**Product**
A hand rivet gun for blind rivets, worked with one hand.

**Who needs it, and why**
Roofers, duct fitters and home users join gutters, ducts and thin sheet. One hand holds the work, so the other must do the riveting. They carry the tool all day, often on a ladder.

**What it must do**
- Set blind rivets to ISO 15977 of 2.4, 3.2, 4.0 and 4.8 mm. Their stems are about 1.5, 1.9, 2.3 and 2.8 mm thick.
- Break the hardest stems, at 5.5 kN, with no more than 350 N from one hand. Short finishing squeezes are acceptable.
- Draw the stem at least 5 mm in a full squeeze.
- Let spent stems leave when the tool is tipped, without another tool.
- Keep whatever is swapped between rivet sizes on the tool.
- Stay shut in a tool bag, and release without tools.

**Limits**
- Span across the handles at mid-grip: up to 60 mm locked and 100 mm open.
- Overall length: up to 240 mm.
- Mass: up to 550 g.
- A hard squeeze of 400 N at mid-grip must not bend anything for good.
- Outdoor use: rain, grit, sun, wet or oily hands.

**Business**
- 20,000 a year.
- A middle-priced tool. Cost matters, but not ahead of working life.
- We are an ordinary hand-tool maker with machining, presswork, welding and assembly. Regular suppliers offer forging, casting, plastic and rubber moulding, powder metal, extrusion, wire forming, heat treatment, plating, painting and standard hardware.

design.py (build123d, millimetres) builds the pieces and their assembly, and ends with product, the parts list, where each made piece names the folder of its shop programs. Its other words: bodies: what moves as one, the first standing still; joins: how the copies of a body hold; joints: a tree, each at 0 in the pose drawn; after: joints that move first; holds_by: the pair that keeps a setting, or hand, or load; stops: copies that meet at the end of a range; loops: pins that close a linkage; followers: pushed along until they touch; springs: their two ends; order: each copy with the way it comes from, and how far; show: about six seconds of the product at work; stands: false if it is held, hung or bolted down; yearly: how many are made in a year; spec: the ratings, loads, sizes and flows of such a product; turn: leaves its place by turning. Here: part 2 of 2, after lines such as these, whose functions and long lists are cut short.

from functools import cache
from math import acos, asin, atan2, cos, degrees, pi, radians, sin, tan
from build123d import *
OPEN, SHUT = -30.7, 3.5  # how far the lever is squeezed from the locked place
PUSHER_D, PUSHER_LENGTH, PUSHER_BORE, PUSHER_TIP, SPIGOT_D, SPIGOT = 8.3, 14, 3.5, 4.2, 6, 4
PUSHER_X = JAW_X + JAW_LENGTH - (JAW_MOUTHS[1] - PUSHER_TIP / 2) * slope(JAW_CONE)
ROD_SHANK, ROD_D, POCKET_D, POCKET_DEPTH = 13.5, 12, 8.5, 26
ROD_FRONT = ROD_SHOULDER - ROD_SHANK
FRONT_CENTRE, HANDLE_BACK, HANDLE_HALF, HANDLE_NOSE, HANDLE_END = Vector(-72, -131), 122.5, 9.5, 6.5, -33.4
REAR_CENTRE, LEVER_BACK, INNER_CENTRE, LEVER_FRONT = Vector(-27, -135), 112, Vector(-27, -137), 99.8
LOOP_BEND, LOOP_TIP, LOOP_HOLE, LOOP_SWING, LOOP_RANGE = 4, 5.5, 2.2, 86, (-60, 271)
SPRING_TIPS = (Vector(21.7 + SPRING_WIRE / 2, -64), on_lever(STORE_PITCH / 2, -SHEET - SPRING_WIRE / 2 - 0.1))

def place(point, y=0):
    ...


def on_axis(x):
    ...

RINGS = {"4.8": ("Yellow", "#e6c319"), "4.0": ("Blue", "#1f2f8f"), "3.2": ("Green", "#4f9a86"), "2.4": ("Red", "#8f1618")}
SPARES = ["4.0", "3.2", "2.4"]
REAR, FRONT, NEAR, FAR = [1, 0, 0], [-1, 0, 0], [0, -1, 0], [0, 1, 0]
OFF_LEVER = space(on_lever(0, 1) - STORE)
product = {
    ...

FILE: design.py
    "followers": [*[{"joint": f"jaw {k}", "between": [f"Jaw-{k}", "Nosepiece 4.8-1"], "toward": -1} for k in (1, 2, 3)], {"joint": "pusher", "between": ["Jaw pusher-1", "Jaw-1"], "toward": -1}],

    "springs": [
        {"copy": "Jaw spring-1", "from": ["pusher", on_axis(PUSHER_X + PUSHER_LENGTH)], "to": ["rod", on_axis(ROD_FRONT + POCKET_DEPTH)]},
        {"copy": "Opening spring-1", "from": ["frame", place(SPRING_TIPS[0])], "to": ["lever", place(SPRING_TIPS[1])]},
    ],
    # Jaws, pins, pivot and the rod's tail go in greased
    "order": [
        {"put": ["Body-1"]},
        {"put": ["Front grip-1"], "turn": {"at": place(FRONT_CENTRE), "axis": FAR, "angle": 66}, "from": FRONT, "travel": 10},
        {"group": "puller", "steps": [
            {"put": ["Jaw case-1"]},
            *[{"put": [f"Jaw-{k}"], "from": REAR, "travel": 25} for k in (1, 2, 3)],
            {"put": ["Jaw pusher-1"], "from": REAR, "travel": 20},
            {"put": ["Jaw spring-1"], "from": REAR, "travel": 20},
            {"put": ["Pull rod-1"], "from": REAR, "travel": 30}]},
        {"group": "action", "steps": [
            {"put": ["Lever-1"]},
            {"put": ["Rear grip-1"], "turn": {"at": place(REAR_CENTRE), "axis": FAR, "angle": 72}, "from": FRONT, "travel": 10},
            {"put": ["Opening spring-1"], "from": FRONT, "travel": 40},
            {"put": ["Pin-3"], "from": NEAR, "travel": 20},
            {"put": ["Link-1"], "from": FRONT, "travel": 20},
            {"put": ["Pin-2"], "from": NEAR, "travel": 20},
            {"put": ["@puller"], "from": [0, 0, 1], "travel": 20},
            {"put": ["Pin-1"], "from": NEAR, "travel": 20}]},
        {"put": ["@action"], "from": REAR, "travel": 80},
        {"put": ["Pivot screw-1"], "from": NEAR, "travel": 28},
        {"put": ["Rear guide-1"], "from": REAR, "travel": 26},
        {"put": ["Guide screw-1", "Guide screw-2"], "from": NEAR, "travel": 14},
        {"put": ["Guide screw-3", "Guide screw-4"], "from": FAR, "travel": 14},
        {"put": ["Nose sleeve-1"], "from": FRONT, "travel": 30},
        *[{"group": f"nosepiece {s}", "steps": [{"put": [f"Nosepiece {s}-1"]}, {"put": [f"{colour} O-ring-1"], "from": -OFF_LEVER if s in SPARES else REAR, "travel": 12}]} for s, (colour, _) in RINGS.items()],
        *[{"put": [f"@nosepiece {s}"], "from": OFF_LEVER if s in SPARES else FRONT, "travel": 14} for s in RINGS],
        {"put": ["Lock loop-1"], "from": [0, 0, -1], "travel": 20},
        {"put": ["Badge-1"], "from": NEAR, "travel": 5},
    ],
    "show": [{"move": {"lever": SHUT / 2}, "seconds": 0.4}, {"move": {"loop": LOOP_SWING}, "seconds": 0.7}, {"move": {"lever": OPEN}, "seconds": 0.9}, {"move": {"lever": SHUT}, "seconds": 1.3},
             {"move": {"lever": OPEN}, "seconds": 0.8}, {"move": {"lever": SHUT / 2}, "seconds": 1.1}, {"move": {"loop": 0}, "seconds": 0.7}, {"move": {"lever": 0}, "seconds": 0.3}],
    "spec": {"size": [None, None, 216], "grams": 480,
             "work": [{"drive": "lever", "by": "hand", "out": "rod", "travel": 7, "newtons": 6500}],
             "loads": [{"joint": "lever", "newtons": 400}]},
}
